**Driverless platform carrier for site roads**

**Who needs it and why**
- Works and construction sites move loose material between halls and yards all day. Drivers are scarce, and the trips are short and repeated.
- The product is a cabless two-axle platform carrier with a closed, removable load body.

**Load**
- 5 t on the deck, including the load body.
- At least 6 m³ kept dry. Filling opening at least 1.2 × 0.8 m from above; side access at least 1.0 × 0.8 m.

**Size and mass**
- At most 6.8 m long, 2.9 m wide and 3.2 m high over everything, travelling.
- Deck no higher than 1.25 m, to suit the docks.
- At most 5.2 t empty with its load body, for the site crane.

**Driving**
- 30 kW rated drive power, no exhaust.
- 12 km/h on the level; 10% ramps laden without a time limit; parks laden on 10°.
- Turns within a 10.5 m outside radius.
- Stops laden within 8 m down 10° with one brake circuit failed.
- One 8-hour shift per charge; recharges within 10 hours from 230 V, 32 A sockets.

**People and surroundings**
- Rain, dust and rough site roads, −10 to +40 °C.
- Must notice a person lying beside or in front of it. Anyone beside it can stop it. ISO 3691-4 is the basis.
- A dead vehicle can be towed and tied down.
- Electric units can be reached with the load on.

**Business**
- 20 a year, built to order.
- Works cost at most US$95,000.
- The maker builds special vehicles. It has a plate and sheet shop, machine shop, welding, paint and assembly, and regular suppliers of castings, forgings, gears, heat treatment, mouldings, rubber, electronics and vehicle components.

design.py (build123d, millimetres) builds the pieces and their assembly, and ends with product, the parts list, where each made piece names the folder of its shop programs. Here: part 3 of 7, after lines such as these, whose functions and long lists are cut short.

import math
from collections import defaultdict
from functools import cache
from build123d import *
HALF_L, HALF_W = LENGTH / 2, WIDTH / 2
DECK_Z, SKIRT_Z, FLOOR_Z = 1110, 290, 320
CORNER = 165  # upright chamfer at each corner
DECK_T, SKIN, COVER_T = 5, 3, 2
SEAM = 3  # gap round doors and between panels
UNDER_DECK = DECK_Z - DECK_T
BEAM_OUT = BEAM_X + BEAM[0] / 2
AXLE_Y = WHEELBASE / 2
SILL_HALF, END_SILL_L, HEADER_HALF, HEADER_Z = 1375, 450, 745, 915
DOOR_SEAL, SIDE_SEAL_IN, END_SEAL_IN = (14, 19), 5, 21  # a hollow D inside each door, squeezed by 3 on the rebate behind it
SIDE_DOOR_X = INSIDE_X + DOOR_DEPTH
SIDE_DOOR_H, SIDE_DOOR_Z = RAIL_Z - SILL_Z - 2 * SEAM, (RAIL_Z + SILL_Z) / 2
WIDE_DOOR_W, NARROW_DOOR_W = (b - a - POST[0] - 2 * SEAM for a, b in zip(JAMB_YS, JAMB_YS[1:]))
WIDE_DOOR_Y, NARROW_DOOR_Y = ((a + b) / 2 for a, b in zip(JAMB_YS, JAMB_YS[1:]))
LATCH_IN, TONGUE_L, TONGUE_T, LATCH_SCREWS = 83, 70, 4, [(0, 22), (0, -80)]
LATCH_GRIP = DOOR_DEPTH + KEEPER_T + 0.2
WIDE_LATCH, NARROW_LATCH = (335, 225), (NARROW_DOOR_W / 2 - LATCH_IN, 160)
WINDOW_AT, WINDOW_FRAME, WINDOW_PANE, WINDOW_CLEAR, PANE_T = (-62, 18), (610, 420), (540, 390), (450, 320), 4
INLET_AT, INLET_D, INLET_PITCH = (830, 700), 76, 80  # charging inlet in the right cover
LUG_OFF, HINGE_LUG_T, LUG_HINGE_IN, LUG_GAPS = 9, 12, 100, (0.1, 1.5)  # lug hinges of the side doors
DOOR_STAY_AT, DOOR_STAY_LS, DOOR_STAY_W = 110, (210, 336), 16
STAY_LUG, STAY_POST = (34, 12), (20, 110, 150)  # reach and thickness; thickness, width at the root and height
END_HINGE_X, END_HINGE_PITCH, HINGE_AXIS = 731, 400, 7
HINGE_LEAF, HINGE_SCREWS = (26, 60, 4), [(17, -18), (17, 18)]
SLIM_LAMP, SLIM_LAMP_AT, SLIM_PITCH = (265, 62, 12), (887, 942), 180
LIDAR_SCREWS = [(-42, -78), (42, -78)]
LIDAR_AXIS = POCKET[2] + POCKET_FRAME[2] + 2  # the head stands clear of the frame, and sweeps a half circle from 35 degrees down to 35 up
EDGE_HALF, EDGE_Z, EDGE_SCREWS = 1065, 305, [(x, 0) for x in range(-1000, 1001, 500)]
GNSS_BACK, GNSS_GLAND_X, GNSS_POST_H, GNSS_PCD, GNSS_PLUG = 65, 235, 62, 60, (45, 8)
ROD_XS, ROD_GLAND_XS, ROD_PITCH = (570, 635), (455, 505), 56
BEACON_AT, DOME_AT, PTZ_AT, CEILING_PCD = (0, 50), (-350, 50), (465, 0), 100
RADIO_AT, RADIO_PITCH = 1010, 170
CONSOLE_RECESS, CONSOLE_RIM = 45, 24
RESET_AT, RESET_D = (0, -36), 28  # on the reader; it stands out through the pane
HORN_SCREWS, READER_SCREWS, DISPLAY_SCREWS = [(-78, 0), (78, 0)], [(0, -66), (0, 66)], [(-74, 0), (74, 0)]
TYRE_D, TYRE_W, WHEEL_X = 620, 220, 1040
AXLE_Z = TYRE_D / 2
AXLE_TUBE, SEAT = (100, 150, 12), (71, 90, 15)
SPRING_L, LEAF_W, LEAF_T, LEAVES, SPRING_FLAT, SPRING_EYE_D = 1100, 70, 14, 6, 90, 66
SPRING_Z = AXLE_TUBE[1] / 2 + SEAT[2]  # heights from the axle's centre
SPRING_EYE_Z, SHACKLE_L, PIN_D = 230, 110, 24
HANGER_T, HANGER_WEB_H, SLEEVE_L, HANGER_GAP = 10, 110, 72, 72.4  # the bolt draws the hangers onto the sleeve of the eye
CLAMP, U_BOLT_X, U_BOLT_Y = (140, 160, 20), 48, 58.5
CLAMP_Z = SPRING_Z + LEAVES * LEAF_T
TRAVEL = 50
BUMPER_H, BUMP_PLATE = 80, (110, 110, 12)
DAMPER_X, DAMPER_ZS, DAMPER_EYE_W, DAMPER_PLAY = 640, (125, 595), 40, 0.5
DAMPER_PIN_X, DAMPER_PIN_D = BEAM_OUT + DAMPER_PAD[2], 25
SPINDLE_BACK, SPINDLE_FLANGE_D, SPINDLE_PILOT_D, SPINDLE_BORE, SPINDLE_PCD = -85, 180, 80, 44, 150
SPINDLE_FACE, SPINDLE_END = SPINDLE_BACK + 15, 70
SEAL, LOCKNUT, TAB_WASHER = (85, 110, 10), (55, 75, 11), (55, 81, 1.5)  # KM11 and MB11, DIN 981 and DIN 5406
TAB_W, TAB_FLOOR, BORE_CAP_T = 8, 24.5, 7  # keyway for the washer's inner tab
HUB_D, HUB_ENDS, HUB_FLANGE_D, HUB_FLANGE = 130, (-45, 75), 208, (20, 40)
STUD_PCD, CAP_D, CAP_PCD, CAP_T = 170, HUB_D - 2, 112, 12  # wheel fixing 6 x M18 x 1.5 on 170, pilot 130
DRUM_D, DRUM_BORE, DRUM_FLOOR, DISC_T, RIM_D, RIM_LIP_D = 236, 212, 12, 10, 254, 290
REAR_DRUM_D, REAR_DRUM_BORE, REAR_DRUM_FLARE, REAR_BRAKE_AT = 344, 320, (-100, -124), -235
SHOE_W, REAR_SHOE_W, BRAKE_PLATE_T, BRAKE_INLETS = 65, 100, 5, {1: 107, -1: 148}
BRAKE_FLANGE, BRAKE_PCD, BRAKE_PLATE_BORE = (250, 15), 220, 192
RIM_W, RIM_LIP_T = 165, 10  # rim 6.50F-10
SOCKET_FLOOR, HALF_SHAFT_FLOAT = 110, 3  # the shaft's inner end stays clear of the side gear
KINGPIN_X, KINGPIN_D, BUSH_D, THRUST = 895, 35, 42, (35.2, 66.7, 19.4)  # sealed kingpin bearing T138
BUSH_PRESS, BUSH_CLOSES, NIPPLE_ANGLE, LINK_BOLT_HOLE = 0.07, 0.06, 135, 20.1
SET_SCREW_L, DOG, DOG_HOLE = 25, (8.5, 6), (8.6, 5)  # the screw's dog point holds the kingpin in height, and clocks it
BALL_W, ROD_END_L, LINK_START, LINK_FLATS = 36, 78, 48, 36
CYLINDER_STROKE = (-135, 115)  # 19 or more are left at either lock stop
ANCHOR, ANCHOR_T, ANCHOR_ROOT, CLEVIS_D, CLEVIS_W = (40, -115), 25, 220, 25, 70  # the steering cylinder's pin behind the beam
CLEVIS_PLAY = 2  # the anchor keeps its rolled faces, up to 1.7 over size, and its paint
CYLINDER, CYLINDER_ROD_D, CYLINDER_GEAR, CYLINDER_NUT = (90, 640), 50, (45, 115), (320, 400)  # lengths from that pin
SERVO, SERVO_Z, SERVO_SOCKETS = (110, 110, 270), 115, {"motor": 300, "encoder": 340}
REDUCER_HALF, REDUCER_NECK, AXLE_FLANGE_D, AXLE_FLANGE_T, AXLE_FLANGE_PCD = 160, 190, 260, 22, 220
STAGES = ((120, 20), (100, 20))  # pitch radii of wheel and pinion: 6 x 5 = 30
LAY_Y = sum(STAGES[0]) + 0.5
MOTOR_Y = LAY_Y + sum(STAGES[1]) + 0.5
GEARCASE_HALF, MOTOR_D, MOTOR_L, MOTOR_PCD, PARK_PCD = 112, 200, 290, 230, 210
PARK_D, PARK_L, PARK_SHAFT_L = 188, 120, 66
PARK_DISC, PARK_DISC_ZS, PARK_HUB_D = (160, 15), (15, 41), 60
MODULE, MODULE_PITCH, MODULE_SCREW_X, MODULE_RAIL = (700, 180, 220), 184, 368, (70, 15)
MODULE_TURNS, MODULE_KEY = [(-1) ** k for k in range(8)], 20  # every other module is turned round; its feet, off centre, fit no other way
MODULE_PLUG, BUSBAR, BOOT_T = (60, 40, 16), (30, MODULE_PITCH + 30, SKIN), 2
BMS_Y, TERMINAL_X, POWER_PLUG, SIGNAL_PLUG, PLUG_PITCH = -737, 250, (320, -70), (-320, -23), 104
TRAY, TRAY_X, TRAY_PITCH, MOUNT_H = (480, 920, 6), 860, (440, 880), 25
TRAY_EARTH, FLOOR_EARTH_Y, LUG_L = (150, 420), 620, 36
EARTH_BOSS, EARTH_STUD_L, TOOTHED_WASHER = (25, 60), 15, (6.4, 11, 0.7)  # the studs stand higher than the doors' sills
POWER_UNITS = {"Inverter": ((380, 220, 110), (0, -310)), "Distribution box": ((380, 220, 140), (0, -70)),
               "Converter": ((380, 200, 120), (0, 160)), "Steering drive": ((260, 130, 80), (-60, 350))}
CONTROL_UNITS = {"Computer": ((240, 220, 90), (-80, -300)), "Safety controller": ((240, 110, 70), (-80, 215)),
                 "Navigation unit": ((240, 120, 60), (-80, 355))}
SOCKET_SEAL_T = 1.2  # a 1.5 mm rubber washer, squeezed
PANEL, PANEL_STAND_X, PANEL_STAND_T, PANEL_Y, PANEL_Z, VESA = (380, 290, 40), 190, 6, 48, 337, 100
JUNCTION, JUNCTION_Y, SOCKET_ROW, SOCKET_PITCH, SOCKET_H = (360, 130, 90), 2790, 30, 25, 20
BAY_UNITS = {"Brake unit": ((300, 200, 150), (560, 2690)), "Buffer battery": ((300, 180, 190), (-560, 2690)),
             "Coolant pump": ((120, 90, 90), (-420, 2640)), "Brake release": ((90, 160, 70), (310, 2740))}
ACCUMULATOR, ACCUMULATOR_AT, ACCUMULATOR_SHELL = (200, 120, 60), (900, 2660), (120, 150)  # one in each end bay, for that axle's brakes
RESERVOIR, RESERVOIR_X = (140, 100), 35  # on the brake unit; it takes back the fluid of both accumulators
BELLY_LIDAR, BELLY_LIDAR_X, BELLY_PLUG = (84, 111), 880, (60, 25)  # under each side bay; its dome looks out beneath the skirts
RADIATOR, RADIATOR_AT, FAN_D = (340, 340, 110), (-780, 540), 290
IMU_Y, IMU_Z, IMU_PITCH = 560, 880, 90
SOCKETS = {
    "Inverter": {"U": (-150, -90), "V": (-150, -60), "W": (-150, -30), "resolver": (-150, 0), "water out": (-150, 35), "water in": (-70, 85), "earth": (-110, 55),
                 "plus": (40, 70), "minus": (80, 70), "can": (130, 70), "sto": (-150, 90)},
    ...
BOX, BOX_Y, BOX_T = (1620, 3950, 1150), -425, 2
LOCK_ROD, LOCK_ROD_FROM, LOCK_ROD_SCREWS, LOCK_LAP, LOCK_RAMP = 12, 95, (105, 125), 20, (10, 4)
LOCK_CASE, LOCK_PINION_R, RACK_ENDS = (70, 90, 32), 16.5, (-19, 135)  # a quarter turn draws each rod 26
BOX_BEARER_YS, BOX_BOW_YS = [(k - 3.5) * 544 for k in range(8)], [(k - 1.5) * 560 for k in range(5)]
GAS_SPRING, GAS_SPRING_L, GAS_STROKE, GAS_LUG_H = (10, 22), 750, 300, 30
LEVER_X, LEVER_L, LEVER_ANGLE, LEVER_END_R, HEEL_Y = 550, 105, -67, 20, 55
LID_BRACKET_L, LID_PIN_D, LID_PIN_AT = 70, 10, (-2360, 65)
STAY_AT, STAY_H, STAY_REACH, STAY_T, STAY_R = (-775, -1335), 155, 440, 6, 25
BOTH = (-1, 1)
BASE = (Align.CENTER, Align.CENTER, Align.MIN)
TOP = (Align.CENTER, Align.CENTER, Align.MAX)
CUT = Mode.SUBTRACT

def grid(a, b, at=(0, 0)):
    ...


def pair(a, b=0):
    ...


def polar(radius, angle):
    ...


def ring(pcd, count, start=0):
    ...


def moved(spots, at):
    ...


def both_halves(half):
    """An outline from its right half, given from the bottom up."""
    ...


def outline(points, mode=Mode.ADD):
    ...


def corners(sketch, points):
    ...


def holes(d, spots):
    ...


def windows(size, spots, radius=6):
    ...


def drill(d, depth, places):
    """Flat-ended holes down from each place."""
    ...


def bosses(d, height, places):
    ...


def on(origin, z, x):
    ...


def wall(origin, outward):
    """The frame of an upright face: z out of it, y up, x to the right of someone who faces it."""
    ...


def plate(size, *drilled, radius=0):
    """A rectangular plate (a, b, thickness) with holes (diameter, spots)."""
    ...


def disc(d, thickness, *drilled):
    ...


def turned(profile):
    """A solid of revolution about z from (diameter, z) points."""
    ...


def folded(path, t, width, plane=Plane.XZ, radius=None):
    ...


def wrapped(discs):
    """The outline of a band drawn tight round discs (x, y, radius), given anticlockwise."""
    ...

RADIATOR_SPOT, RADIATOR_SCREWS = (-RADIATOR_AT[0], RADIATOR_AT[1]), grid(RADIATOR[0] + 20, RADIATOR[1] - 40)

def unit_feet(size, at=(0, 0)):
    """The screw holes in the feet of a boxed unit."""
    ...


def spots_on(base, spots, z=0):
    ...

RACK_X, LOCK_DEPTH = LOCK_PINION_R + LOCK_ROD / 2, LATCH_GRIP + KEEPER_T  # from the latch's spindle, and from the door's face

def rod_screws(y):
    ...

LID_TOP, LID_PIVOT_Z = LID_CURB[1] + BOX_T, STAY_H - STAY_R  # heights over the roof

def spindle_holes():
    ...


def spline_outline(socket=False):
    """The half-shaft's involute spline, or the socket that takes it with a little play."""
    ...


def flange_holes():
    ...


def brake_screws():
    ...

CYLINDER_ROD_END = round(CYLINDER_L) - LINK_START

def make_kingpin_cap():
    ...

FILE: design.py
def make_earth_boss():
    d, height = EARTH_BOSS
    return turned([(0, 0), (d, 0), (d, height), (6, height), (6, height + EARTH_STUD_L), (0, height + EARTH_STUD_L)])


def sleeve(bore, d, length):
    return disc(d, length, (bore, [(0, 0)]))


def make_set_screw():
    shoulder = DOG[1] - SET_SCREW_L
    with BuildPart() as screw:
        add(turned([(0, 0), (12, 0), (12, shoulder), (DOG[0], shoulder), (DOG[0], -SET_SCREW_L), (0, -SET_SCREW_L)]))
        with BuildSketch():
            RegularPolygon(3, 6, major_radius=False)
        extrude(amount=-8, mode=CUT)
    return screw.part


def make_gland():
    return turned([(7, -8), (12, -8), (12, 0), (16, 0), (16, 3.5), (12, 3.5), (12, 5.5), (16.7, 5.5), (16.7, 16), (12, 22), (7, 22)])


def make_panel_socket():
    return turned([(0, -8), (16, -8), (16, 0), (21, 0), (21, 5), (12, 5), (12, SOCKET_H - SOCKET_SEAL_T), (0, SOCKET_H - SOCKET_SEAL_T)])


def grommet(hole, wall_t):
    return turned([(hole - 5, 2), (hole + 5, 2), (hole + 5, 0), (hole, 0), (hole, -wall_t), (hole + 5, -wall_t), (hole + 5, -wall_t - 2), (hole - 5, -wall_t - 2)])


def slot_edging(size):
    """A rubber U-profile round a cable slot in 3 mm sheet."""
    with BuildPart() as edging:
        with BuildSketch(Plane.XY.offset(-2)):
            RectangleRounded(size[0] + 8, size[1] + 8, 24)
            windows([v - 4 for v in size], [(0, 0)], 18)
        extrude(amount=SKIN + 4)
        with BuildSketch():
            Rectangle(*[v + 10 for v in size])
            windows(size, [(0, 0)], 20)
        extrude(amount=SKIN, mode=CUT)
    return edging.part


def door_seal(a, b, inset):
    """A ring of D-profile for a door of this size; its hollow is left out"""
    width, height = DOOR_SEAL
    with BuildPart() as seal:
        with BuildSketch():
            RectangleRounded(a - 2 * inset, b - 2 * inset, 2 * width)
            windows([v - 2 * (inset + width) for v in (a, b)], [(0, 0)], width)
        extrude(amount=height)
        fillet(seal.faces().sort_by(Axis.Z)[-1].edges(), width / 2 - 1)
    return seal.part


def shoulder_screw(thread, shoulder, head):
    """Each as diameter and length; the origin is where the shoulder seats."""
    top = shoulder[1] + head[1]
    return turned([(0, -thread[1]), (thread[0], -thread[1]), (thread[0], 0), (shoulder[0], 0), shoulder, (head[0], shoulder[1]), (head[0], top), (0, top)])


def make_hinge_pin():
    return shoulder_screw((6, 11), (8, 16), (13, 5.5))


def make_rubber_mount():
    return turned([(0, -15), (8, -15), (8, 0), (40, 0), (40, 2), (36, 5), (36, MOUNT_H - 5), (40, MOUNT_H - 2), (40, MOUNT_H), (8, MOUNT_H), (8, MOUNT_H - 12), (0, MOUNT_H - 12)])


# ================================================================ bought running gear
def make_leaf_spring():
    """One arm of a leaf spring at ride height; its origin is on the seat."""
    half, main = SPRING_L / 2, (LEAVES - 1) * LEAF_T
    eye_z, eye_r = SPRING_EYE_Z - SPRING_Z, SPRING_EYE_D / 2
    radius = ((half - SPRING_FLAT) ** 2 + (eye_z - main) ** 2 - eye_r**2) / (2 * (eye_z - main - eye_r))
    point = lambda leaf, reach: Vector(SPRING_FLAT, main + radius) + Vector(*polar(radius + leaf * LEAF_T, math.degrees((reach - SPRING_FLAT) / radius) - 90))
    reaches = [half - 8, *[half - 68 * k for k in range(1, LEAVES)], SPRING_FLAT]
    with BuildPart() as spring:
        with BuildSketch(Plane.YZ):
            with BuildLine():
                Line(point(-1, SPRING_FLAT), point(LEAVES - 1, SPRING_FLAT))
                ThreePointArc(*[point(-1, v) for v in (SPRING_FLAT, half / 2, reaches[0])])
                for k, (far, near) in enumerate(zip(reaches, reaches[1:])):
                    Line(point(k - 1, far), point(k, far))
                    ThreePointArc(*[point(k, v) for v in (far, (far + near) / 2, near)])
            make_face()
            with Locations((half, eye_z)):
                Circle(eye_r)
        extrude(amount=LEAF_W / 2, both=True)
        eye = wall((SLEEVE_L / 2, half, eye_z), (1, 0, 0))
        bosses(40, SLEEVE_L, [eye * Pos(0, 0, -SLEEVE_L)])
        drill(PIN_D + 0.2, SLEEVE_L, [eye])
    return spring.part


def make_spring_middle():
    """The flat length of the same leaves, which the clamp holds to the axle, with their centre bolt."""
    with BuildPart() as middle:
        Box(LEAF_W, 2 * SPRING_FLAT, LEAVES * LEAF_T, align=BASE)
        bosses(16, 10, [(0, 0, -10)])
        bosses(20, 10, [(0, 0, LEAVES * LEAF_T)])
    return middle.part


def make_shackle_bush():
    half = SLEEVE_L / 2
    return turned([(PIN_D + 0.2, -half), (36, -half), (36, 3 - half), (44, 3 - half), (44, half - 3), (36, half - 3), (36, half), (PIN_D + 0.2, half)])


U_BOLT_TOP = CLAMP_Z + CLAMP[2] + 26


def make_u_bolt():
    low = -AXLE_TUBE[1] / 2 - 8
    with BuildPart() as bolt:
        with BuildLine(Plane.YZ):
            FilletPolyline((-U_BOLT_Y, U_BOLT_TOP), (-U_BOLT_Y, low), (U_BOLT_Y, low), (U_BOLT_Y, U_BOLT_TOP), radius=28)
        with BuildSketch(Plane((0, -U_BOLT_Y, U_BOLT_TOP))):
            Circle(8)
        sweep()
    return bolt.part


def make_bump_stop():
    return turned([(0, -14), (12, -14), (12, 0), (75, 0), (75, 6), (62, 55), (30, BUMPER_H), (0, BUMPER_H)])


DAMPER_L = DAMPER_ZS[1] - DAMPER_ZS[0]
PISTON_Z = 215


def damper_half(profile, eye_z, eye_d, bore):
    with BuildPart() as half:
        add(turned(profile))
        with Locations(wall((0, 0, eye_z), (1, 0, 0))):
            Cylinder(eye_d / 2, DAMPER_EYE_W)
            Cylinder(bore / 2, DAMPER_EYE_W, mode=CUT)
        chamfer([edge for edge in half.edges().filter_by(GeomType.CIRCLE) if abs(edge.radius - bore / 2) < 0.01], 1)
    return half.part


def make_damper_tube():
    stop = PISTON_Z + TRAVEL - 0.4
    return damper_half([(0, 15), (30, 15), (30, 28), (56, 34), (56, 300), (18.1, 300), (18.1, stop), (46, stop), (46, 45), (0, 45)], 0, 46, LINK_BOLT_HOLE)


def make_damper_rod():
    return damper_half([(0, PISTON_Z - 25), (45.9, PISTON_Z - 25), (45.9, PISTON_Z), (18, PISTON_Z), (18, DAMPER_L - 15), (0, DAMPER_L - 15)], DAMPER_L, 52, DAMPER_PIN_D + 0.1)


def bearing_cone(size):
    """Inner ring with its rollers; the large end lies on z = 0."""
    d, outside, width = size
    return turned([(d, 0), (outside - 12, 0), (outside - 23, width), (d, width)])


def bearing_cup(size):
    d, outside, width = size
    return turned([(outside - 11.9, 0), (outside, 0), (outside, width), (outside - 22.9, width)])


def make_hub_seal():
    d, outside, width = SEAL
    return turned([(d, 0), (outside, 0), (outside, width), (outside - 5, width), (outside - 5, 3), (d + 4, 3), (d + 4, 7), (d, 7)])


def slotted_nut(size):
    with BuildPart() as nut:
        add(sleeve(*size))
        with PolarLocations(size[1] / 2, 4):
            Box(5, 6, size[2], align=BASE, mode=CUT)
    return nut.part


def make_tab_washer():
    """Its inner tab lies in the spindle's keyway, and one outer tab is bent into a slot of the nut."""
    bore, d, t = TAB_WASHER
    with BuildPart() as washer:
        add(sleeve(*TAB_WASHER))
        with Locations((0, TAB_FLOOR + 0.5)):
            Box(TAB_W - 0.2, 5, t, align=(Align.CENTER, Align.MIN, Align.MIN))
        with Locations((LOCKNUT[1] / 2 - t, 0)):
            Box(t, 5.6, 7, align=BASE)
    return washer.part


def make_bore_cap():
    return turned([(0, 0), (SPINDLE_BORE, 0), (SPINDLE_BORE, -BORE_CAP_T), (SPINDLE_BORE - 4, -BORE_CAP_T), (SPINDLE_BORE - 4, -2), (0, -2)])


def make_thrust_bearing():
    """Lower race, rollers and the sealed shell round them."""
    bore, d, height = THRUST
    return turned([(bore, 0), (d, 0), (d, height - 1), (d - 4, height - 1), (d - 4, height - 6), (bore, height - 6)])


def make_thrust_washer():
    bore, d, height = THRUST
    return turned([(bore, height - 6), (d - 4.1, height - 6), (d - 4.1, height), (bore, height)])


def o_ring(bore, cord):
    with BuildPart() as seal:
        Torus((bore + cord) / 2, cord / 2)
    return seal.part


def shoe_brake(d, bore, width, *drilled):
    """A back plate with its two shoes, wheel cylinder and adjuster."""
    with BuildPart() as brake:
        add(disc(d, BRAKE_PLATE_T, *drilled))
        with BuildSketch(Plane.XY.offset(BRAKE_PLATE_T)):
            Circle(bore / 2 - 0.4)
            Circle(bore / 2 - 14, mode=CUT)
            Rectangle(70, d, mode=CUT)
        extrude(amount=width)
        with Locations(*[(0, k * (bore / 2 - 22), BRAKE_PLATE_T) for k in BOTH]):
            Box(74, 28, 45, align=BASE)
    return brake.part


def make_brake_plate():
    return shoe_brake(DRUM_D, DRUM_BORE, SHOE_W, (100.2, [(0, 0)]), (17, spindle_holes()))


def make_rear_brake_plate():
    return shoe_brake(REAR_DRUM_D, REAR_DRUM_BORE, REAR_SHOE_W, (BRAKE_PLATE_BORE, [(0, 0)]), (13, brake_screws()))


def make_wheel_stud():
    return turned([(0, -6), (26, -6), (26, 0), (18.04, 0), (18.04, 19), (18, 19), (18, 64), (0, 64)])


def brake_drum(skirt):
    """skirt: its section from the bore, round the open end, to the outside."""
    high = HUB_FLANGE[1]
    with BuildPart() as drum:
        add(turned([*skirt, (DRUM_D, high + DRUM_FLOOR - 4), (DRUM_D - 8, high + DRUM_FLOOR), (HUB_D, high + DRUM_FLOOR), (HUB_D, high), (DRUM_BORE, high)]))
        drill(19, DRUM_FLOOR, [(*p, high + DRUM_FLOOR) for p in ring(STUD_PCD, 6)])
    return drum.part


def make_brake_drum():
    return brake_drum([(DRUM_BORE, SPINDLE_FACE + 8), (DRUM_D, SPINDLE_FACE + 8)])


def make_rear_brake_drum():
    (neck, shoulder), low = REAR_DRUM_FLARE, REAR_BRAKE_AT + BRAKE_PLATE_T + 2
    return brake_drum([(DRUM_BORE, neck - 10), (REAR_DRUM_BORE, shoulder), (REAR_DRUM_BORE, low), (REAR_DRUM_D, low), (REAR_DRUM_D, shoulder + 10), (DRUM_D, neck)])


DISC_Z = HUB_FLANGE[1] + DRUM_FLOOR


def make_rim():
    face, seat, edge = DISC_Z + DISC_T, RIM_W / 2, RIM_W / 2 + RIM_LIP_T
    with BuildPart() as rim:
        add(turned([(HUB_D + 0.1, DISC_Z), (RIM_D - 12, DISC_Z), (RIM_D - 12, 6 - seat), (RIM_D + 20, -edge), (RIM_LIP_D, -edge), (RIM_LIP_D, -seat), (RIM_D + 16, -seat), (RIM_D, 8 - seat),
                    (RIM_D, seat - 8), (RIM_D + 16, seat), (RIM_LIP_D, seat), (RIM_LIP_D, edge + 6), (RIM_LIP_D - 8, edge + 10), (RIM_LIP_D - 20, edge + 8), (222, face), (HUB_D + 0.1, face)]))
        drill(19, DISC_T, [(*p, face) for p in ring(STUD_PCD, 6)])
    return rim.part


def make_tyre():
    r, half = TYRE_D / 2, TYRE_W / 2
    shape = [(RIM_D / 2, RIM_W / 2 - 8), (RIM_D / 2 + 8, RIM_W / 2), (RIM_LIP_D / 2, RIM_W / 2), (RIM_LIP_D / 2, half - 13), (210, half + 1), (r, half - 10)]
    with BuildPart() as tyre:
        with BuildSketch(Plane.XZ) as section:
            outline([*shape, *[(x, -z) for x, z in reversed(shape)]])
            fillet(corners(section, [(r, s * shape[-1][1]) for s in BOTH]), 28)
            fillet(corners(section, [(210, s * shape[-2][1]) for s in BOTH]), 150)
            with Locations(*[(r, s * 24) for s in BOTH]):
                Rectangle(24, 9, mode=CUT)
        revolve(axis=Axis.Z)
        with Locations(*[(0, 0, s * (half - 22)) for s in BOTH]):
            with PolarLocations(r, 18):
                Box(32, 16, 50, mode=CUT)
    return tyre.part

def keyed(d, start, length):
    """A length of shaft, or of bore, with its key seat drawn as a flat."""
    with BuildPart() as part:
        with BuildSketch(Plane.XY.offset(start)):
            Circle(d / 2)
            with Locations((0, d - 2.5)):
                Rectangle(d, d, mode=CUT)
        extrude(amount=length)
    return part.part


def make_reducer_case():
    """z along the axle, x toward the motor."""
    half, (crown, pinion), (wheel, _) = GEARCASE_HALF, *STAGES
    with BuildPart() as case:
        with BuildSketch():
            add(wrapped([(0, 0, crown + 15), (MOTOR_Y, 0, 128)]))
        extrude(amount=half, both=True)
        chamfer([e for face in case.faces().filter_by(Axis.Z) for e in face.edges()], 6)
        Cylinder(REDUCER_NECK / 2, 2 * REDUCER_HALF)
        Cylinder(SPINDLE_PILOT_D / 2 - 0.025, 2 * REDUCER_HALF + 16)
        for s in BOTH:
            face = on((0, 0, s * REDUCER_HALF), (0, 0, s), (1, 0, 0))
            bosses(AXLE_FLANGE_D, 25, [face * Pos(0, 0, -25)])
            drill(16, 25, spots_on(face, flange_holes()))
        bosses(22, 18, [on((60, s * (crown + 10), 0), (0, s, 0), (1, 0, 0)) for s in BOTH])  # breather and drain plug
        for d, x, top, depth in ((2 * crown + 6, 0, 0, 50), (130, 0, 47.2, 94.4), (56.1, 0, REDUCER_HALF + 8, 2 * REDUCER_HALF + 16), (2 * pinion + 6, LAY_Y, 50, 100),
                                 (2 * wheel + 6, LAY_Y, 80.2, 30.4), (35.1, LAY_Y, 86, 160), (36.1, MOTOR_Y, half, 2 * half), (46, MOTOR_Y, 82.2, 34.4), (110, MOTOR_Y, half, 4)):
            drill(d, depth, [(x, 0, top)])
        drill(12, 26, [(*p, half) for p in moved(ring(MOTOR_PCD, 4, 45), (MOTOR_Y, 0))])
        drill(8, 18, spots_on(on((MOTOR_Y, 0, -half), (0, 0, -1), (1, 0, 0)), ring(PARK_PCD, 3)))
    return case.part


def make_differential():
    crown = 2 * STAGES[0][0]
    with BuildPart() as carrier:
        add(turned([(56.1, -47), (124, -47), (124, -45), (crown, -45), (crown, -5), (124, -5), (124, 47), (56.1, 47), (56.1, 38.1), (89, 38.1), (89, -38.1), (56.1, -38.1)]))
        Box(100, 30, 15.9)  # spider
    return carrier.part


def make_side_gear():
    with BuildPart() as gear:
        add(turned([(0, 8), (60, 8), (88, 26), (88, 38), (56, 38), (56, REDUCER_HALF), (0, REDUCER_HALF)]))
        with BuildSketch(Plane.XY.offset(SOCKET_FLOOR)):
            outline(spline_outline(socket=True))
        extrude(amount=REDUCER_HALF - SOCKET_FLOOR, mode=CUT)
    return gear.part


def make_layshaft():
    pinion, wheel = 2 * STAGES[0][1], 2 * STAGES[1][0]
    return turned([(0, -73), (35, -73), (35, -47), (pinion, -47), (pinion, -3), (35, -3), (35, 50), (wheel, 50), (wheel, 80), (35, 80), (35, 85), (0, 85)])


def make_input_shaft():
    pinion, half = 2 * STAGES[1][1], GEARCASE_HALF
    with BuildPart() as shaft:
        add(turned([(0, -half), (36, -half), (36, 48), (pinion, 48), (pinion, 82), (36, 82), (36, half - 4), (0, half - 4)]))
        add(keyed(25, -half - PARK_SHAFT_L, PARK_SHAFT_L))
        add(keyed(28, 40, half - 44), mode=CUT)
    return shaft.part


MOTOR_SOCKETS = {"U": 270, "V": 240, "W": 210, "resolver": 180}  # along the motor from its flange
MOTOR_PORTS, MOTOR_BOX_H = {"in": 145, "out": 60}, 150


def make_motor_stator():
    with BuildPart() as motor:
        add(plate((190, 190, 15), (13, ring(MOTOR_PCD, 4, 45)), radius=14))
        add(turned([(0, -3.5), (109.9, -3.5), (109.9, 0), (MOTOR_D, 15), (MOTOR_D, MOTOR_L - 10), (MOTOR_D - 20, MOTOR_L), (90, MOTOR_L), (90, MOTOR_L + 25), (0, MOTOR_L + 25)]))
        with Locations((0, MOTOR_BOX_H / 2 + 35, 225)):
            Box(90, MOTOR_BOX_H - 70, 124)
        bosses(24, 30, [on((0, MOTOR_D / 2 - 5, z), (0, 1, 0), (1, 0, 0)) for z in MOTOR_PORTS.values()])
        drill(40.1, MOTOR_L + 14, [(0, 0, MOTOR_L + 10)])
        drill(121, 210.4, [(0, 0, 250.2)])
    return motor.part


def make_motor_rotor():
    with BuildPart() as rotor:
        add(turned([(0, -3), (40, -3), (40, 40), (120, 40), (120, 250), (40, 250), (40, MOTOR_L + 8), (0, MOTOR_L + 8)]))
        add(keyed(28, -48, 45))
    return rotor.part


def make_parking_brake():
    with BuildPart() as brake:
        add(turned([(0, 0), (PARK_PCD + 20, 0), (PARK_PCD + 20, 10), (PARK_D, 10), (PARK_D, PARK_L - 4), (PARK_D - 8, PARK_L), (0, PARK_L)]))
        drill(PARK_HUB_D + 1, PARK_SHAFT_L + 2, [(0, 0, PARK_SHAFT_L + 2)])
        drill(PARK_DISC[0] + 2, PARK_DISC[1] + 0.4, [(0, 0, z + PARK_DISC[1] + 0.2) for z in PARK_DISC_ZS])
        drill(9, 10, [(*p, 10) for p in ring(PARK_PCD, 3)])
        with Locations((0, -PARK_D / 2 - 20, PARK_L - 16)):
            Box(16, 60, 8)  # release arm, pulled by a cable from the rear bay
    return brake.part


def make_parking_disc():
    """Two friction discs on one hub."""
    first, last = PARK_DISC_ZS
    with BuildPart() as brake_disc:
        bosses(PARK_HUB_D, last - first, [(0, 0, first)])
        bosses(*PARK_DISC, [(0, 0, z) for z in PARK_DISC_ZS])
        add(keyed(25, 0, PARK_SHAFT_L), mode=CUT)
    return brake_disc.part


def make_rod_end():
    """The eye lies on z = 0 and the shank points along x."""
    with BuildPart() as end:
        Cylinder(25, 18)
        bosses(20, ROD_END_L - 20, [wall((20, 0, 0), (1, 0, 0))])
        Sphere(17.55, mode=CUT)
    return end.part


def make_rod_end_ball():
    with BuildPart() as ball:
        Sphere(17.5)
        Cylinder(13.5, BALL_W)
        Cylinder(10.05, BALL_W, mode=CUT)
    return ball.part


def make_angle_sensor():
    with BuildPart() as sensor:
        add(make_kingpin_cap())
        add(turned([(0, SKIN), (50, SKIN), (50, 24), (44, 28), (14, 28), (14, 36), (0, 36)]))
    return sensor.part


def along_cylinder(x, z=0):
    return wall((x, 0, z), (1, 0, 0))


def make_servo_case():
    """The steering cylinder, along x from its clevis: gear housing, sealed tube, and the motor folded over it."""
    (side, end), (back, front), (nut_back, nut_front) = CYLINDER, CYLINDER_GEAR, CYLINDER_NUT
    top = SERVO_Z + SERVO[1] / 2
    with BuildPart() as case:
        with BuildSketch():
            add(wrapped([(0, 0, 28), (back, -28, 0), (back, 28, 0)]))
            holes(CLEVIS_D, [(0, 0)])
        extrude(amount=CLEVIS_W / 2 - 0.1, both=True)
        Box(2 * back, side, ANCHOR_T + CLEVIS_PLAY, mode=CUT)
        with Locations(along_cylinder(back, (top - side / 2) / 2)):
            add(plate((SERVO[0], top + side / 2, front - back), radius=14))
        with Locations(along_cylinder(front)):
            add(plate((side, side, end - front), radius=12))
        with Locations(along_cylinder(front, SERVO_Z)):
            add(plate(SERVO, radius=14))
        bosses(22, 15, [(x, 0, top) for x in SERVO_SOCKETS.values()])
        with Locations(along_cylinder(nut_back + CYLINDER_STROKE[0])):
            Box(side - 24, side - 24, nut_front - nut_back + CYLINDER_STROKE[1] - CYLINDER_STROKE[0], align=BASE, mode=CUT)
        drill(CYLINDER_ROD_D + 0.1, end - nut_front, [along_cylinder(end)])
    return case.part


def make_servo_rod():
    """The cylinder's rod, with the screw's nut that is guided in the tube."""
    back, front = CYLINDER_NUT
    with BuildPart() as rod:
        with Locations(along_cylinder(back)):
            Box(CYLINDER[0] - 24.1, CYLINDER[0] - 24.1, front - back, align=BASE)
        bosses(CYLINDER_ROD_D, CYLINDER_ROD_END - back, [along_cylinder(back)])
        drill(20, 40, [along_cylinder(CYLINDER_ROD_END)])
    return rod.part


# ================================================================ bought fittings
def hinge_half(knuckles, pin):
    """A leaf on z = 0 toward +x; the pin runs along y."""
    with BuildPart() as half:
        with Locations((6.5 + (HINGE_LEAF[0] - 6.5) / 2, 0)):
            add(plate((HINGE_LEAF[0] - 6.5, *HINGE_LEAF[1:]), radius=2))
        for y, length in knuckles:
            with Locations(wall((0, y, HINGE_AXIS), (0, 1, 0))):
                Cylinder(6, length)
            with Locations((1, y, 0)):
                Box(7, length, HINGE_LEAF[2], align=(Align.MIN, Align.CENTER, Align.MIN))
        with Locations(wall((0, 0, HINGE_AXIS), (0, 1, 0))):
            Cylinder(3 if pin else 3.05, HINGE_LEAF[1], mode=Mode.ADD if pin else CUT)
        drill(5.3, HINGE_LEAF[2], [(*p, HINGE_LEAF[2]) for p in HINGE_SCREWS])
    return half.part


def make_hinge_post_leaf():
    return hinge_half([(-22.5, 15), (22.5, 15)], pin=True)


def make_hinge_door_leaf():
    return hinge_half([(0, 29.6)], pin=False)


def latch_housing(width, length):
    with BuildPart() as housing:
        with Locations((0, 32 - length / 2)):
            add(plate((width, length, 8), radius=8))
        with Locations((0, 44 - length, 8)):
            Cylinder(8, 2, align=BASE)  # lock barrel
            Box(2, 9, 2, align=BASE, mode=CUT)
        Cylinder(11, LATCH_GRIP - 0.2, align=TOP)
        drill(14.1, LATCH_GRIP + 8, [(0, 0, 8)])
        drill(4, 7, [Pos(*p) * Rot(180, 0, 0) for p in LATCH_SCREWS])
    return housing.part


def latch_handle(length):
    with BuildPart() as handle:
        with Locations((0, 12 - length / 2, 8.1)):
            add(plate((20, length, 7), radius=6))
        bosses(14, LATCH_GRIP + 8.1, [(0, 0, -LATCH_GRIP)])
        with Locations((0, 0, -LATCH_GRIP)):
            Box(8, 8, TONGUE_T - 0.2, align=TOP)
        drill(5, 12, [Pos(0, 0, 0.2 - LATCH_GRIP - TONGUE_T) * Rot(180, 0, 0)])
    return handle.part


def make_rod_gear_case():
    """The rod gear's parts are drawn from the latch's seat on the door's face, with z outward."""
    width, _, depth = LOCK_CASE
    with BuildPart() as case:
        with Locations((0, 0, -BOX_T - depth)):
            add(plate(LOCK_CASE, (9, LATCH_SCREWS[:1]), (17, [(0, 0)]), radius=5))
        with Locations((0, -25, -BOX_T - 4)):
            add(plate((width / 2, 130, 4), radius=5))
        drill(4.5, 4, [(*p, -BOX_T) for p in LATCH_SCREWS])
        drill(22.5, LOCK_DEPTH, [(0, 0)])
        drill(2 * LOCK_PINION_R + 1, LOCK_ROD, [(0, 0, LOCK_ROD - LOCK_DEPTH)])
        with Locations(*[(s * RACK_X, 0, LOCK_ROD / 2 - LOCK_DEPTH) for s in BOTH]):
            Box(LOCK_ROD + 0.2, LOCK_CASE[1], LOCK_ROD + 0.2, mode=CUT)
    return case.part


def make_rod_gear_pinion():
    """A cup over the latch's barrel, with a square hole for its spindle."""
    with BuildPart() as pinion:
        bosses(2 * LOCK_PINION_R - 0.1, LOCK_ROD - 2, [(0, 0, -LATCH_GRIP - TONGUE_T)])
        drill(22.5, LATCH_GRIP, [(0, 0)])
        Box(8.1, 8.1, LOCK_DEPTH, align=TOP, mode=CUT)
    return pinion.part


def make_rod_gear_rack():
    """It lies along x, with the face that its rod is screwed to on y = 0."""
    with BuildPart() as rack:
        with Locations((RACK_ENDS[0], 0)):
            Box(RACK_ENDS[1] - RACK_ENDS[0], LOCK_ROD, LOCK_ROD, align=(Align.MIN, Align.MAX, Align.CENTER))
        drill(6, LOCK_ROD, rod_screws(0))
    return rack.part


def stay_half(profile, eye_x):
    """Part of a telescopic stay that lies along x, with its eye."""
    with BuildPart() as half:
        with Locations(wall((0, 0, DOOR_STAY_W / 2), (1, 0, 0))):
            add(turned(profile))
        with Locations((eye_x, 0, DOOR_STAY_W / 2)):
            Cylinder(8, DOOR_STAY_W - 0.4)
            Cylinder(4.05, DOOR_STAY_W, mode=CUT)
    return half.part


def make_stay_tube():
    shut, drawn_out = DOOR_STAY_LS
    end, stop = shut - 20, 40 + drawn_out - shut
    return stay_half([(0, 5), (10, 5), (15, 10), (15, end), (8.1, end), (8.1, stop), (12.5, stop), (12.5, 13), (0, 13)], 0)


def make_stay_rod():
    shut = DOOR_STAY_LS[0]
    return stay_half([(0, 22), (12.4, 22), (12.4, 40), (8, 40), (8, shut - 5), (0, shut - 5)], shut)


GAS_SPRING_WAY = Vector(0, *moved([polar(LEVER_L, LEVER_ANGLE)], (STAY_AT[1], LID_PIVOT_Z))[0]) - Vector(0, BOX_Y + BOX_BOW_YS[1], GAS_LUG_H)
GAS_TUBE_L = GAS_SPRING_L - GAS_STROKE - 25


def make_gas_spring_tube():
    (rod, d), end = GAS_SPRING, GAS_TUBE_L
    return stay_half([(0, 5), (rod, 5), (rod, 30), (d, 34), (d, end), (rod + 0.1, end), (rod + 0.1, end - 25), (d - 3, end - 25), (d - 3, 85), (0, 85)], 0)


def make_gas_spring_rod():
    (rod, d), shut = GAS_SPRING, GAS_SPRING_WAY.length
    piston = GAS_TUBE_L - 25 - (GAS_SPRING_L - shut)
    return stay_half([(0, piston - 15), (d - 3.1, piston - 15), (d - 3.1, piston), (rod, piston), (rod, shut - 5), (0, shut - 5)], shut)


def make_lashing_point():
    with BuildPart() as point:
        add(turned([(0, -36), (24, -36), (24, 0), (62, 0), (62, 30), (52, 34), (52, 104), (44, 110), (0, 110)]))
        with BuildLine(Plane.XY.offset(88)):
            FilletPolyline((-42, 0), (-42, -135), (42, -135), (42, 0), radius=38, close=True)
        with BuildSketch(Plane((-42, -67, 88), z_dir=(0, 1, 0))):
            Circle(11)
        sweep()
    return point.part


def make_lock_pin():
    return turned([(0, -70), (LID_PIN_D - 2, -70), (LID_PIN_D, -68), (LID_PIN_D, 0), (18, 0), (18, 14), (38, 20), (38, 28), (10, 28), (10, 33), (0, 33)])


def panel_device(head):
    """A 22 mm panel device with this head."""
    return turned([(0, -38), (22, -38), (22, 0), *head])


def make_stop_button():
    return panel_device([(34, 0), (34, 6), (76, 8), (76, 14), (66, 19), (36, 22), (0, 22)])


def make_green_lamp():
    return panel_device([(62, 0), (62, 6), (56, 15), (42, 23), (22, 27), (0, 28)])


def make_battery_vent():
    return turned([(0, -12), (22, -12), (22, 0), (36, 0), (36, 9), (30, 13), (0, 13)])


def make_key_switch():
    return panel_device([(44, 0), (44, 6), (36, 12), (20, 12), (20, 9), (0, 9)])


def make_slim_lamp():
    with BuildPart() as lamp:
        with BuildSketch():
            SlotOverall(*SLIM_LAMP[:2])
        extrude(amount=SLIM_LAMP[2])
        with BuildSketch(Plane.XY.offset(SLIM_LAMP[2])):
            SlotOverall(SLIM_LAMP[0] - 26, SLIM_LAMP[1] - 26)
        extrude(amount=-3, mode=CUT)
        Cylinder(6, 10, align=TOP)
        drill(5, 8, [Pos(*p) * Rot(180, 0, 0) for p in pair(SLIM_PITCH)])
    return lamp.part


def make_slim_lens():
    with BuildPart() as lens:
        with BuildSketch(Plane.XY.offset(SLIM_LAMP[2] - 3)):
            SlotOverall(SLIM_LAMP[0] - 26, SLIM_LAMP[1] - 26)
        extrude(amount=5)
        with Locations((0, 0, SLIM_LAMP[2] + 2)):
            Box(SLIM_PITCH, 6, 1.5, align=TOP, mode=CUT)  # flute between its two rows
    return lens.part


WORK_LAMP_Z, WORK_LAMP_STUD = 78, 23


def lamp_lenses():
    return spots_on(wall((0, 28, WORK_LAMP_Z), (0, 1, 0)), grid(38, 38))


def make_work_lamp():
    """It shines along +y and stands on a hollow stud."""
    with BuildPart() as lamp:
        add(turned([(0, -WORK_LAMP_STUD), (12, -WORK_LAMP_STUD), (12, 0), (22, 0), (22, 36), (0, 36)]))
        add(folded([(-34, WORK_LAMP_Z - 30), (-34, 0), (34, 0), (34, WORK_LAMP_Z - 30)], 4, 36))  # its stirrup
        with Locations(wall((0, -5, WORK_LAMP_Z), (0, 1, 0))):
            add(plate((92, 92, 33), radius=18))
        with Locations(*[(x, -20, WORK_LAMP_Z) for x in range(-32, 33, 16)]):
            Box(5, 30, 70)
    return lamp.part


def make_lamp_lens():
    with BuildPart() as lens:
        bosses(32, 4, lamp_lenses())
        with Locations(wall((0, 28, WORK_LAMP_Z), (0, 1, 0))):
            Box(22, 22, 1, align=BASE)
    return lens.part


def make_lidar():
    """A scanner on its own bracket, whose back lies on z = 0."""
    with BuildPart() as lidar:
        add(plate((112, 180, 5), (6.6, LIDAR_SCREWS), radius=6))
        with Locations((0, 10, 5)):
            Box(84, 120, LIDAR_AXIS - 20, align=BASE)
        with Locations(on((0, -50, LIDAR_AXIS), (0, 1, 0), (1, 0, 0))):
            add(turned([(0, 0), (96, 0), (96, 44), (84, 50), (92, 112), (96, 114), (96, 124), (88, 130), (0, 130)]))
        bosses(18, 18, [on((x, -50, LIDAR_AXIS), (0, -1, 0), (1, 0, 0)) for x in (-16, 16)])
        with Locations((0, -30, 0)):
            Cylinder(8, 12, align=TOP)
    return lidar.part


def make_belly_lidar():
    """Its flange lies on z = 0, and its plug points along -x."""
    (d, height), (reach, z) = BELLY_LIDAR, BELLY_PLUG
    with BuildPart() as lidar:
        Cylinder(d / 2, height, align=BASE)
        fillet(lidar.edges().sort_by(Axis.Z)[-1], d / 2 - 4)
        add(disc(CEILING_PCD + 18, 5, (5.5, ring(CEILING_PCD, 3))))
        bosses(16, reach, [wall((0, 0, z), (-1, 0, 0))])
    return lidar.part


def make_edge_carrier():
    with BuildPart() as rail:
        with BuildSketch(Plane.YZ):
            outline(both_halves([(13, 0), (13, 11)]))
            outline(both_halves([(10.5, 2), (10.5, 9), (7, 9), (7, 11)]), CUT)
        extrude(amount=EDGE_HALF, both=True)
        drill(5.5, 2, [(*p, 2) for p in EDGE_SCREWS])
    return rail.part


def make_contact_edge():
    with BuildPart() as edge:
        with BuildSketch(Plane.YZ) as section:
            outline(both_halves([(7.7, 6), (7.7, 9), (7, 9), (7, 11), (16, 11), (16, 40)]))
            fillet(corners(section, [(-16, 40), (16, 40)]), 14)
        extrude(amount=EDGE_HALF, both=True)
    return edge.part


def make_satellite_antenna():
    with BuildPart() as antenna:
        add(turned([(15.875, 0), (40, 0), (56, 22), (180, 48), (196, 52), (196, 58), (0, 58), (0, 20), (15.875, 20)]))
        with BuildSketch(Plane.XZ):
            with BuildLine():
                Polyline((0, 84), (0, 58), (96, 58))
                TangentArc((0, 84), (96, 58), tangent=(1, 0))
            make_face()
        revolve(axis=Axis.Z)
        bosses(14, 30, [(GNSS_PLUG[0], 0, GNSS_PLUG[1])])
    return antenna.part


def make_rod_antenna():
    with BuildPart() as rod:
        add(plate((40, ROD_PITCH + 20, 6), (6.6, pair(0, ROD_PITCH)), radius=8))
        add(turned([(0, 6), (32, 6), (32, 70), (25, 74), (25, 362), (18, 368), (0, 368)]))
    return rod.part


def make_whip_antenna():
    with BuildPart() as whip:
        add(turned([(0, -12), (12, -12), (12, 0), (50, 0), (50, 10), (16, 24), (16, 70), (4, 76), (4, 108), (9, 111), (9, 123), (4, 126), (4, 180), (0, 180)]))
        with BuildSketch(Plane.XZ):
            outline([(0, 68), (-45, 64), (-62, 36), (-40, 30), (-28, 48), (0, 52)])  # lever of its folding joint
        extrude(amount=6, both=True)
    return whip.part


def ceiling_unit(profile):
    with BuildPart() as unit:
        add(disc(CEILING_PCD + 18, 5, (5.5, ring(CEILING_PCD, 3))))
        add(turned([(0, -8), (16, -8), (16, 5), *profile]))
    return unit.part


def make_beacon_base():
    return ceiling_unit([(84, 5), (84, 48), (0, 48)])


def make_beacon_lens():
    return turned([(0, 48), (116, 48), (116, 62), (108, 66), (106, 160), (96, 170), (0, 170)])


def make_dome_camera():
    with BuildPart() as camera:
        add(ceiling_unit([(84, 5), (84, 30), (0, 30)]))
        add(turned([(CEILING_PCD + 16, 0), (148, 0), (144, 24), (122, 56), (CEILING_PCD + 16, 56)]))  # shroud
        with Locations((0, 0, 52)):
            Sphere(43)
        with Locations(*[wall((x, 28, 70), (0, 1, 0)) for x in (-14, 14)]):
            Cylinder(9, 16, align=BASE, mode=CUT)
    return camera.part


def make_pan_tilt_body():
    return ceiling_unit([(84, 5), (84, 70), (140, 84), (140, 120), (122, 215), (0, 215)])


def make_pan_tilt_head():
    return turned([(0, 215), (112, 215), (112, 262), (96, 282), (56, 294), (0, 297)])


def make_radio():
    with BuildPart() as radio:
        add(plate((90, RADIO_PITCH + 24, 4), (6.6, pair(0, RADIO_PITCH)), radius=6))
        add(plate((110, RADIO_PITCH - 24, 48), radius=10))
        Cylinder(6, 10, align=TOP)
        bosses(5, 385, [wall((30, RADIO_PITCH / 2 - 12, 30), (0, 1, 0))])  # its whip
    return radio.part


def console_unit(flange, screws, body):
    with BuildPart() as unit:
        add(plate((*flange, 3), (4.5, screws), radius=8))
        add(body)
        Cylinder(8, 12, align=TOP)
    return unit.part


def make_horn():
    return console_unit((172, 30), HORN_SCREWS, turned([(0, 0), (142, 0), (142, 38), (134, 38), (60, 14), (44, 14), (36, 30), (0, 34)]))


def make_card_reader():
    with BuildPart() as reader:
        add(console_unit((40, 148), READER_SCREWS, plate((56, 118, 26), radius=6)))
        bosses(RESET_D, CONSOLE_RECESS + PANE_T + 5, [RESET_AT])
    return reader.part


def make_display():
    return console_unit((164, 40), DISPLAY_SCREWS, plate((136, 128, 32), radius=8))


def make_display_screen():
    with BuildPart() as screen:
        with Locations((0, 0, 32)):
            Box(124, 78, 1.5, align=BASE)
    return screen.part


def make_charging_inlet():
    with BuildPart() as inlet:
        add(plate((INLET_PITCH + 22, INLET_PITCH + 22, 5), (6.6, grid(INLET_PITCH, INLET_PITCH)), radius=10))
        add(turned([(0, -60), (INLET_D, -60), (INLET_D, 5), (84, 5), (84, 20), (74, 26), (0, 26)]))
    return inlet.part


# ================================================================ bought electrics
def boxed_unit(size, sockets, finned=False):
    with BuildPart() as unit:
        add(plate((size[0] + 44, size[1] - 10, 4), (6.6, unit_feet(size)), radius=6))
        add(plate(size, radius=10))
        if finned:
            with Locations(*[(x, 0, size[2] - 10) for x in range(-45, 16, 12)]):
                Box(6, size[1], 10, align=BASE, mode=CUT)
        bosses(22, SOCKET_H + 10, [(*p, size[2] - 10) for p in sockets])
    return unit.part


def make_unit(name):
    size, _ = {**POWER_UNITS, **CONTROL_UNITS, **BAY_UNITS}[name]
    with BuildPart() as unit:
        add(boxed_unit(size, SOCKETS[name].values(), finned=name in ("Steering drive", "Computer")))
        if name == "Brake unit":
            bosses(*RESERVOIR, [(RESERVOIR_X, 0, size[2])])
        if name == "Distribution box":
            with Locations((-25, 0, size[2])):
                add(plate((60, 90, 40), radius=8))  # service disconnect
        if name == "Brake release":
            bosses(20, 150, [on((0, -15, size[2] - 20), (0, *polar(1, 30)), (1, 0, 0))])  # its lever
            with Locations((-24, 10, size[2])):
                add(plate((30, 60, 25), radius=4))  # the lever forces this switch open
    return unit.part


def make_brake_accumulator():
    """A valve block with the gas-charged shell on it."""
    d, height = ACCUMULATOR_SHELL
    with BuildPart() as unit:
        bosses(d, height + 10, [((ACCUMULATOR[0] - d) / 2 - 2, 0, ACCUMULATOR[2] - 10)])
        fillet(unit.edges().filter_by(GeomType.CIRCLE), d / 3)
        add(boxed_unit(ACCUMULATOR, SOCKETS["Brake accumulator"].values()))
        bosses(28, 14, [wall((-50, ACCUMULATOR[1] / 2, ACCUMULATOR[2] / 2), (0, 1, 0))])  # hand valve, which empties it for towing
    return unit.part


def make_junction_box():
    return boxed_unit(JUNCTION, [(k * SOCKET_PITCH, j * SOCKET_ROW) for k in range(-6, 7) for j in BOTH])


def make_radiator():
    with BuildPart() as radiator:
        add(plate((RADIATOR[0] + 40, RADIATOR[1] - 10, 3), (6.6, RADIATOR_SCREWS), radius=6))
        add(plate(RADIATOR, radius=10))
        bosses(45, 20, [wall((-110, RADIATOR[1] / 2, 80), (0, 1, 0))])  # filler cap
        drill(FAN_D, 45, [(0, 0, 45)])
        bosses(100, 42, [(0, 0, 3)])
        with Locations((0, 0, 22)):
            with PolarLocations(90, 7):
                Box(100, 50, 3, rotation=(25, 0, 0))
        with Locations(*[(0, y, 45) for y in range(-120, 121, 30)]):
            Box(280, 14, RADIATOR[2] - 45, align=BASE, mode=CUT)
    return radiator.part


def make_touch_panel():
    with BuildPart() as panel:
        add(plate(PANEL, radius=10))
        with Locations((0, 0, PANEL[2])):
            Box(PANEL[0] - 50, PANEL[1] - 50, 2, align=TOP, mode=CUT)
        drill(4, 9, spots_on(Rot(180, 0, 0), grid(VESA, VESA)))
    return panel.part


def make_inertial_unit():
    with BuildPart() as unit:
        add(plate((IMU_PITCH + 20, 50, 4), (6.6, pair(IMU_PITCH)), radius=6))
        add(plate((64, 64, 40), radius=6))
    return unit.part


TERMINAL_TOP = MODULE[2] + 20


def module_feet():
    return moved(pair(2 * MODULE_SCREW_X), (0, MODULE_KEY))


def make_battery_module():
    """The plus pole lies toward +x and has a collar; the block between the poles takes the plugs of the cell monitor and the heater."""
    with BuildPart() as module:
        add(plate((2 * MODULE_SCREW_X + 30, 80, 12), (9, module_feet()), radius=6))
        add(plate(MODULE, radius=6))
        with Locations(*[(s * x, 0, MODULE[2]) for s in BOTH for x in (55, 110, 165)]):
            Box(3, MODULE[1], 3, align=TOP, mode=CUT)
        with Locations((0, 0, MODULE[2])):
            Box(*MODULE_PLUG, align=BASE)
        bosses(40, 4, [(TERMINAL_X, 0, MODULE[2])])
        bosses(26, TERMINAL_TOP - MODULE[2], [(*p, MODULE[2]) for p in pair(2 * TERMINAL_X)])
        drill(8, 16, [(*p, TERMINAL_TOP) for p in pair(2 * TERMINAL_X)])
    return module.part


def make_busbar_cover():
    """Shuts in a busbar and its screws; its lip snaps under the bar."""
    a, b, _ = BUSBAR
    with BuildPart() as cover:
        for more, low, high, mode in ((BOOT_T, -4, 12 + BOOT_T, Mode.ADD), (0, 0, 12, CUT), (-0.6, -4, 0, CUT)):
            with BuildSketch(Plane.XY.offset(low)):
                RectangleRounded(a + 2 * more, b + 2 * more, 8 + more)
            extrude(amount=high - low, mode=mode)
    return cover.part


def make_lug_boot():
    """Stretched over a pole and its cable lug."""
    with BuildPart() as boot:
        for more, mode in ((BOOT_T, Mode.ADD), (0, CUT)):
            with Locations((0, 0, -12)):
                Cylinder(12.5 + more, 25 + more, align=BASE, mode=mode)
            Box(13 + 2 * more, LUG_L + 6, 13 + more, align=(Align.CENTER, Align.MIN, Align.MIN), mode=mode)
    return boot.part


def make_battery_manager():
    with BuildPart() as manager:
        add(plate((2 * MODULE_SCREW_X + 24, 40, 4), (6.6, pair(2 * MODULE_SCREW_X)), radius=6))
        add(plate((690, 56, 150), radius=6))
    return manager.part


def make_battery_socket():
    with BuildPart() as socket:
        add(plate((56, 122, 12), radius=6))
        drill(5, 9, spots_on(Rot(180, 0, 0), pair(0, PLUG_PITCH)))
        with Locations((0, 0, -40)):
            add(plate((40, 80, 58), radius=3))
    return socket.part


# ================================================================ where each copy goes, in the order of assembly
PLACES, BODIES = defaultdict(list), defaultdict(list)
ORDER, JOINS, JOINTS, LOOPS, STOPS, SPRINGS, COUPLES = [], [], [], [], [], [], []
UP, DOWN, AHEAD, RIGHT = Vector(0, 0, 1), Vector(0, 0, -1), Vector(0, 1, 0), Vector(1, 0, 0)
END = {1: Location(), -1: Rot(0, 0, 180)}  # what is drawn at the front, turned to either end
AXLE = {e: END[e] * Pos(0, AXLE_Y, AXLE_Z) for e in BOTH}
END_NAME, SIDE_NAME = {1: "front", -1: "rear"}, {1: "right", -1: "left"}
BAY_FLOORS = {s: END[s] * Pos(BEAM_OUT, 0, FLOOR_Z) for s in BOTH}
EARTH_BOSSES = {(s, e): Pos(s * (TRAY_X + TRAY_EARTH[0]), e * FLOOR_EARTH_Y, FLOOR_Z + SKIN) for s, e in ((-1, 1), (1, 1), (1, -1))}
QUARTERS = [(s, e) for e in BOTH for s in BOTH]
FLIP = Rot(180, 0, 0)
BELLY_LIDARS = {s: END[s] * Pos(BELLY_LIDAR_X, 0, FLOOR_Z) * FLIP for s in BOTH}


def numbers(vector):
    return [round(v, 4) + 0 for v in vector]


def normal(place):
    return Plane(place).z_dir


def point(place, *at):
    return numbers((place * Pos(*at)).position if at else place.position)


def fit(piece, places, body="frame"):
    names = []
    for place in places if isinstance(places, list) else [places]:
        PLACES[piece].append(place)
        names.append(f"{piece}-{len(PLACES[piece])}")
    BODIES[body] += names
    return names


def step(steps, names, way, travel=60, then=(), **more):
    """then: the further moves of a piece's way, from its place outward."""
    route = {"path": [numbers(move) for move in (Vector(*way) * travel, *then)]} if then else {"from": numbers(way), "travel": travel}
    steps.append({"put": names, **(route if steps else {}), **more})


def put(steps, piece, places, body="frame", way=None, travel=60, then=()):
    """Copies go in along way, or else along their own z; those that come the same way share a step."""
    places, by_way = places if isinstance(places, list) else [places], defaultdict(list)
    names = fit(piece, places, body)
    for name, place in zip(names, places):
        by_way[tuple(numbers(way or normal(place)))].append(name)
    for direction, batch in by_way.items():
        step(steps, batch, direction, travel, then)
    return names


def group(steps, name, built, way, travel=100, **more):
    ORDER.append({"group": name, "steps": built})
    step(steps, ["@" + name], way, travel, **more)


def join(kind, some, others):
    JOINS.extend([a, b, kind] for a in some for b in others)


def weld(some, *others):
    """MAG fillet and stitch welds."""
    join("weld", some, [name for names in others for name in names])


def clinched(steps, piece, place, nuts, way=None, travel=60, body="frame"):
    """A sheet that gets its clinch nuts on the bench; nuts: their size, and their seats on its back."""
    built = []
    sheet = put(built, piece, place, body)
    for d, seats in nuts:
        join("press", put(built, f"Clinch nut M{d}", seats, body, travel=20), sheet)
    group(steps, f"{sheet[0]} with nuts", built, way or normal(place), travel)
    return sheet


def behind(face, spots, thickness=SKIN):
    return [p * FLIP for p in spots_on(face, spots, -thickness)]


def hinge(name, base, body, place, limits=None, **more):
    JOINTS.append({"name": name, "type": "hinge", "on": base, "moves": body, "at": point(place), "axis": numbers(normal(place)), **({"range": list(limits)} if limits else {}), **more})


def slide(name, base, body, place, **more):
    JOINTS.append({"name": name, "type": "slide", "on": base, "moves": body, "at": point(place), "axis": numbers(normal(place)), **more})


def across(x, y=0, z=0, s=1):
    """A frame whose z points to the side s, with y up."""
    return wall((x, y, z), (s, 0, 0))


def lengthwise(x, y, z, e=1):
    return wall((x, y, z), (0, e, 0))


def corner_frame(s, e, inset=0):
    out = Vector(s, e, 0).normalized()
    return wall(Vector(s * (HALF_W - CORNER / 2), e * (HALF_L - CORNER / 2), 0) - out * inset, out)


def side_sheet(s, e, middle, thickness):
    """For a flat piece drawn from an axle toward its end of the vehicle."""
    return across(s * middle - e * thickness / 2, e * AXLE_Y, 0, e)


def side_door_frames(s):
    """Each side door: its frame, width and latch."""
    return [(across(s * SIDE_DOOR_X, y, SIDE_DOOR_Z, s), width, latch) for y, width, latch in ((WIDE_DOOR_Y, WIDE_DOOR_W, WIDE_LATCH), (NARROW_DOOR_Y, NARROW_DOOR_W, NARROW_LATCH))]


def lug_seats(axis, height):
    """The two hinges on a door's axis: z points from the fixed lug to the door's lug."""
    reach = height / 2 - LUG_HINGE_IN
    return [axis * Pos(0, k * reach, 0) * Rot(k * 90, 0, 0) for k in BOTH]


def facing(seat, way):
    """A hinge lug on this seat with its foot toward way."""
    return on(seat.position, normal(seat), normal(seat).cross(way))


def side_stay(frame, width):
    at = point(frame, LUG_OFF - width / 2 - SEAM, UNDER_DECK - STAY_POST[2] - SIDE_DOOR_Z, -COVER_T - STAY_LUG[0])
    return on(at, DOWN, Plane(frame).x_dir)


def end_stay(e, hand):
    face = lengthwise(0, e * HALF_L, 0, e)
    return on(point(face, hand * END_HINGE_X, HEADER_Z - STAY_POST[2], -COVER_T - STAY_LUG[0]), DOWN, Plane(face).x_dir * -hand)

def stay_anchor(stay):
    """stay: a frame abreast of the hinge; x runs along the shut stay, z toward the heads of its pins."""
    return stay * Pos(DOOR_STAY_AT + DOOR_STAY_LS[0], 0) * END[-1]
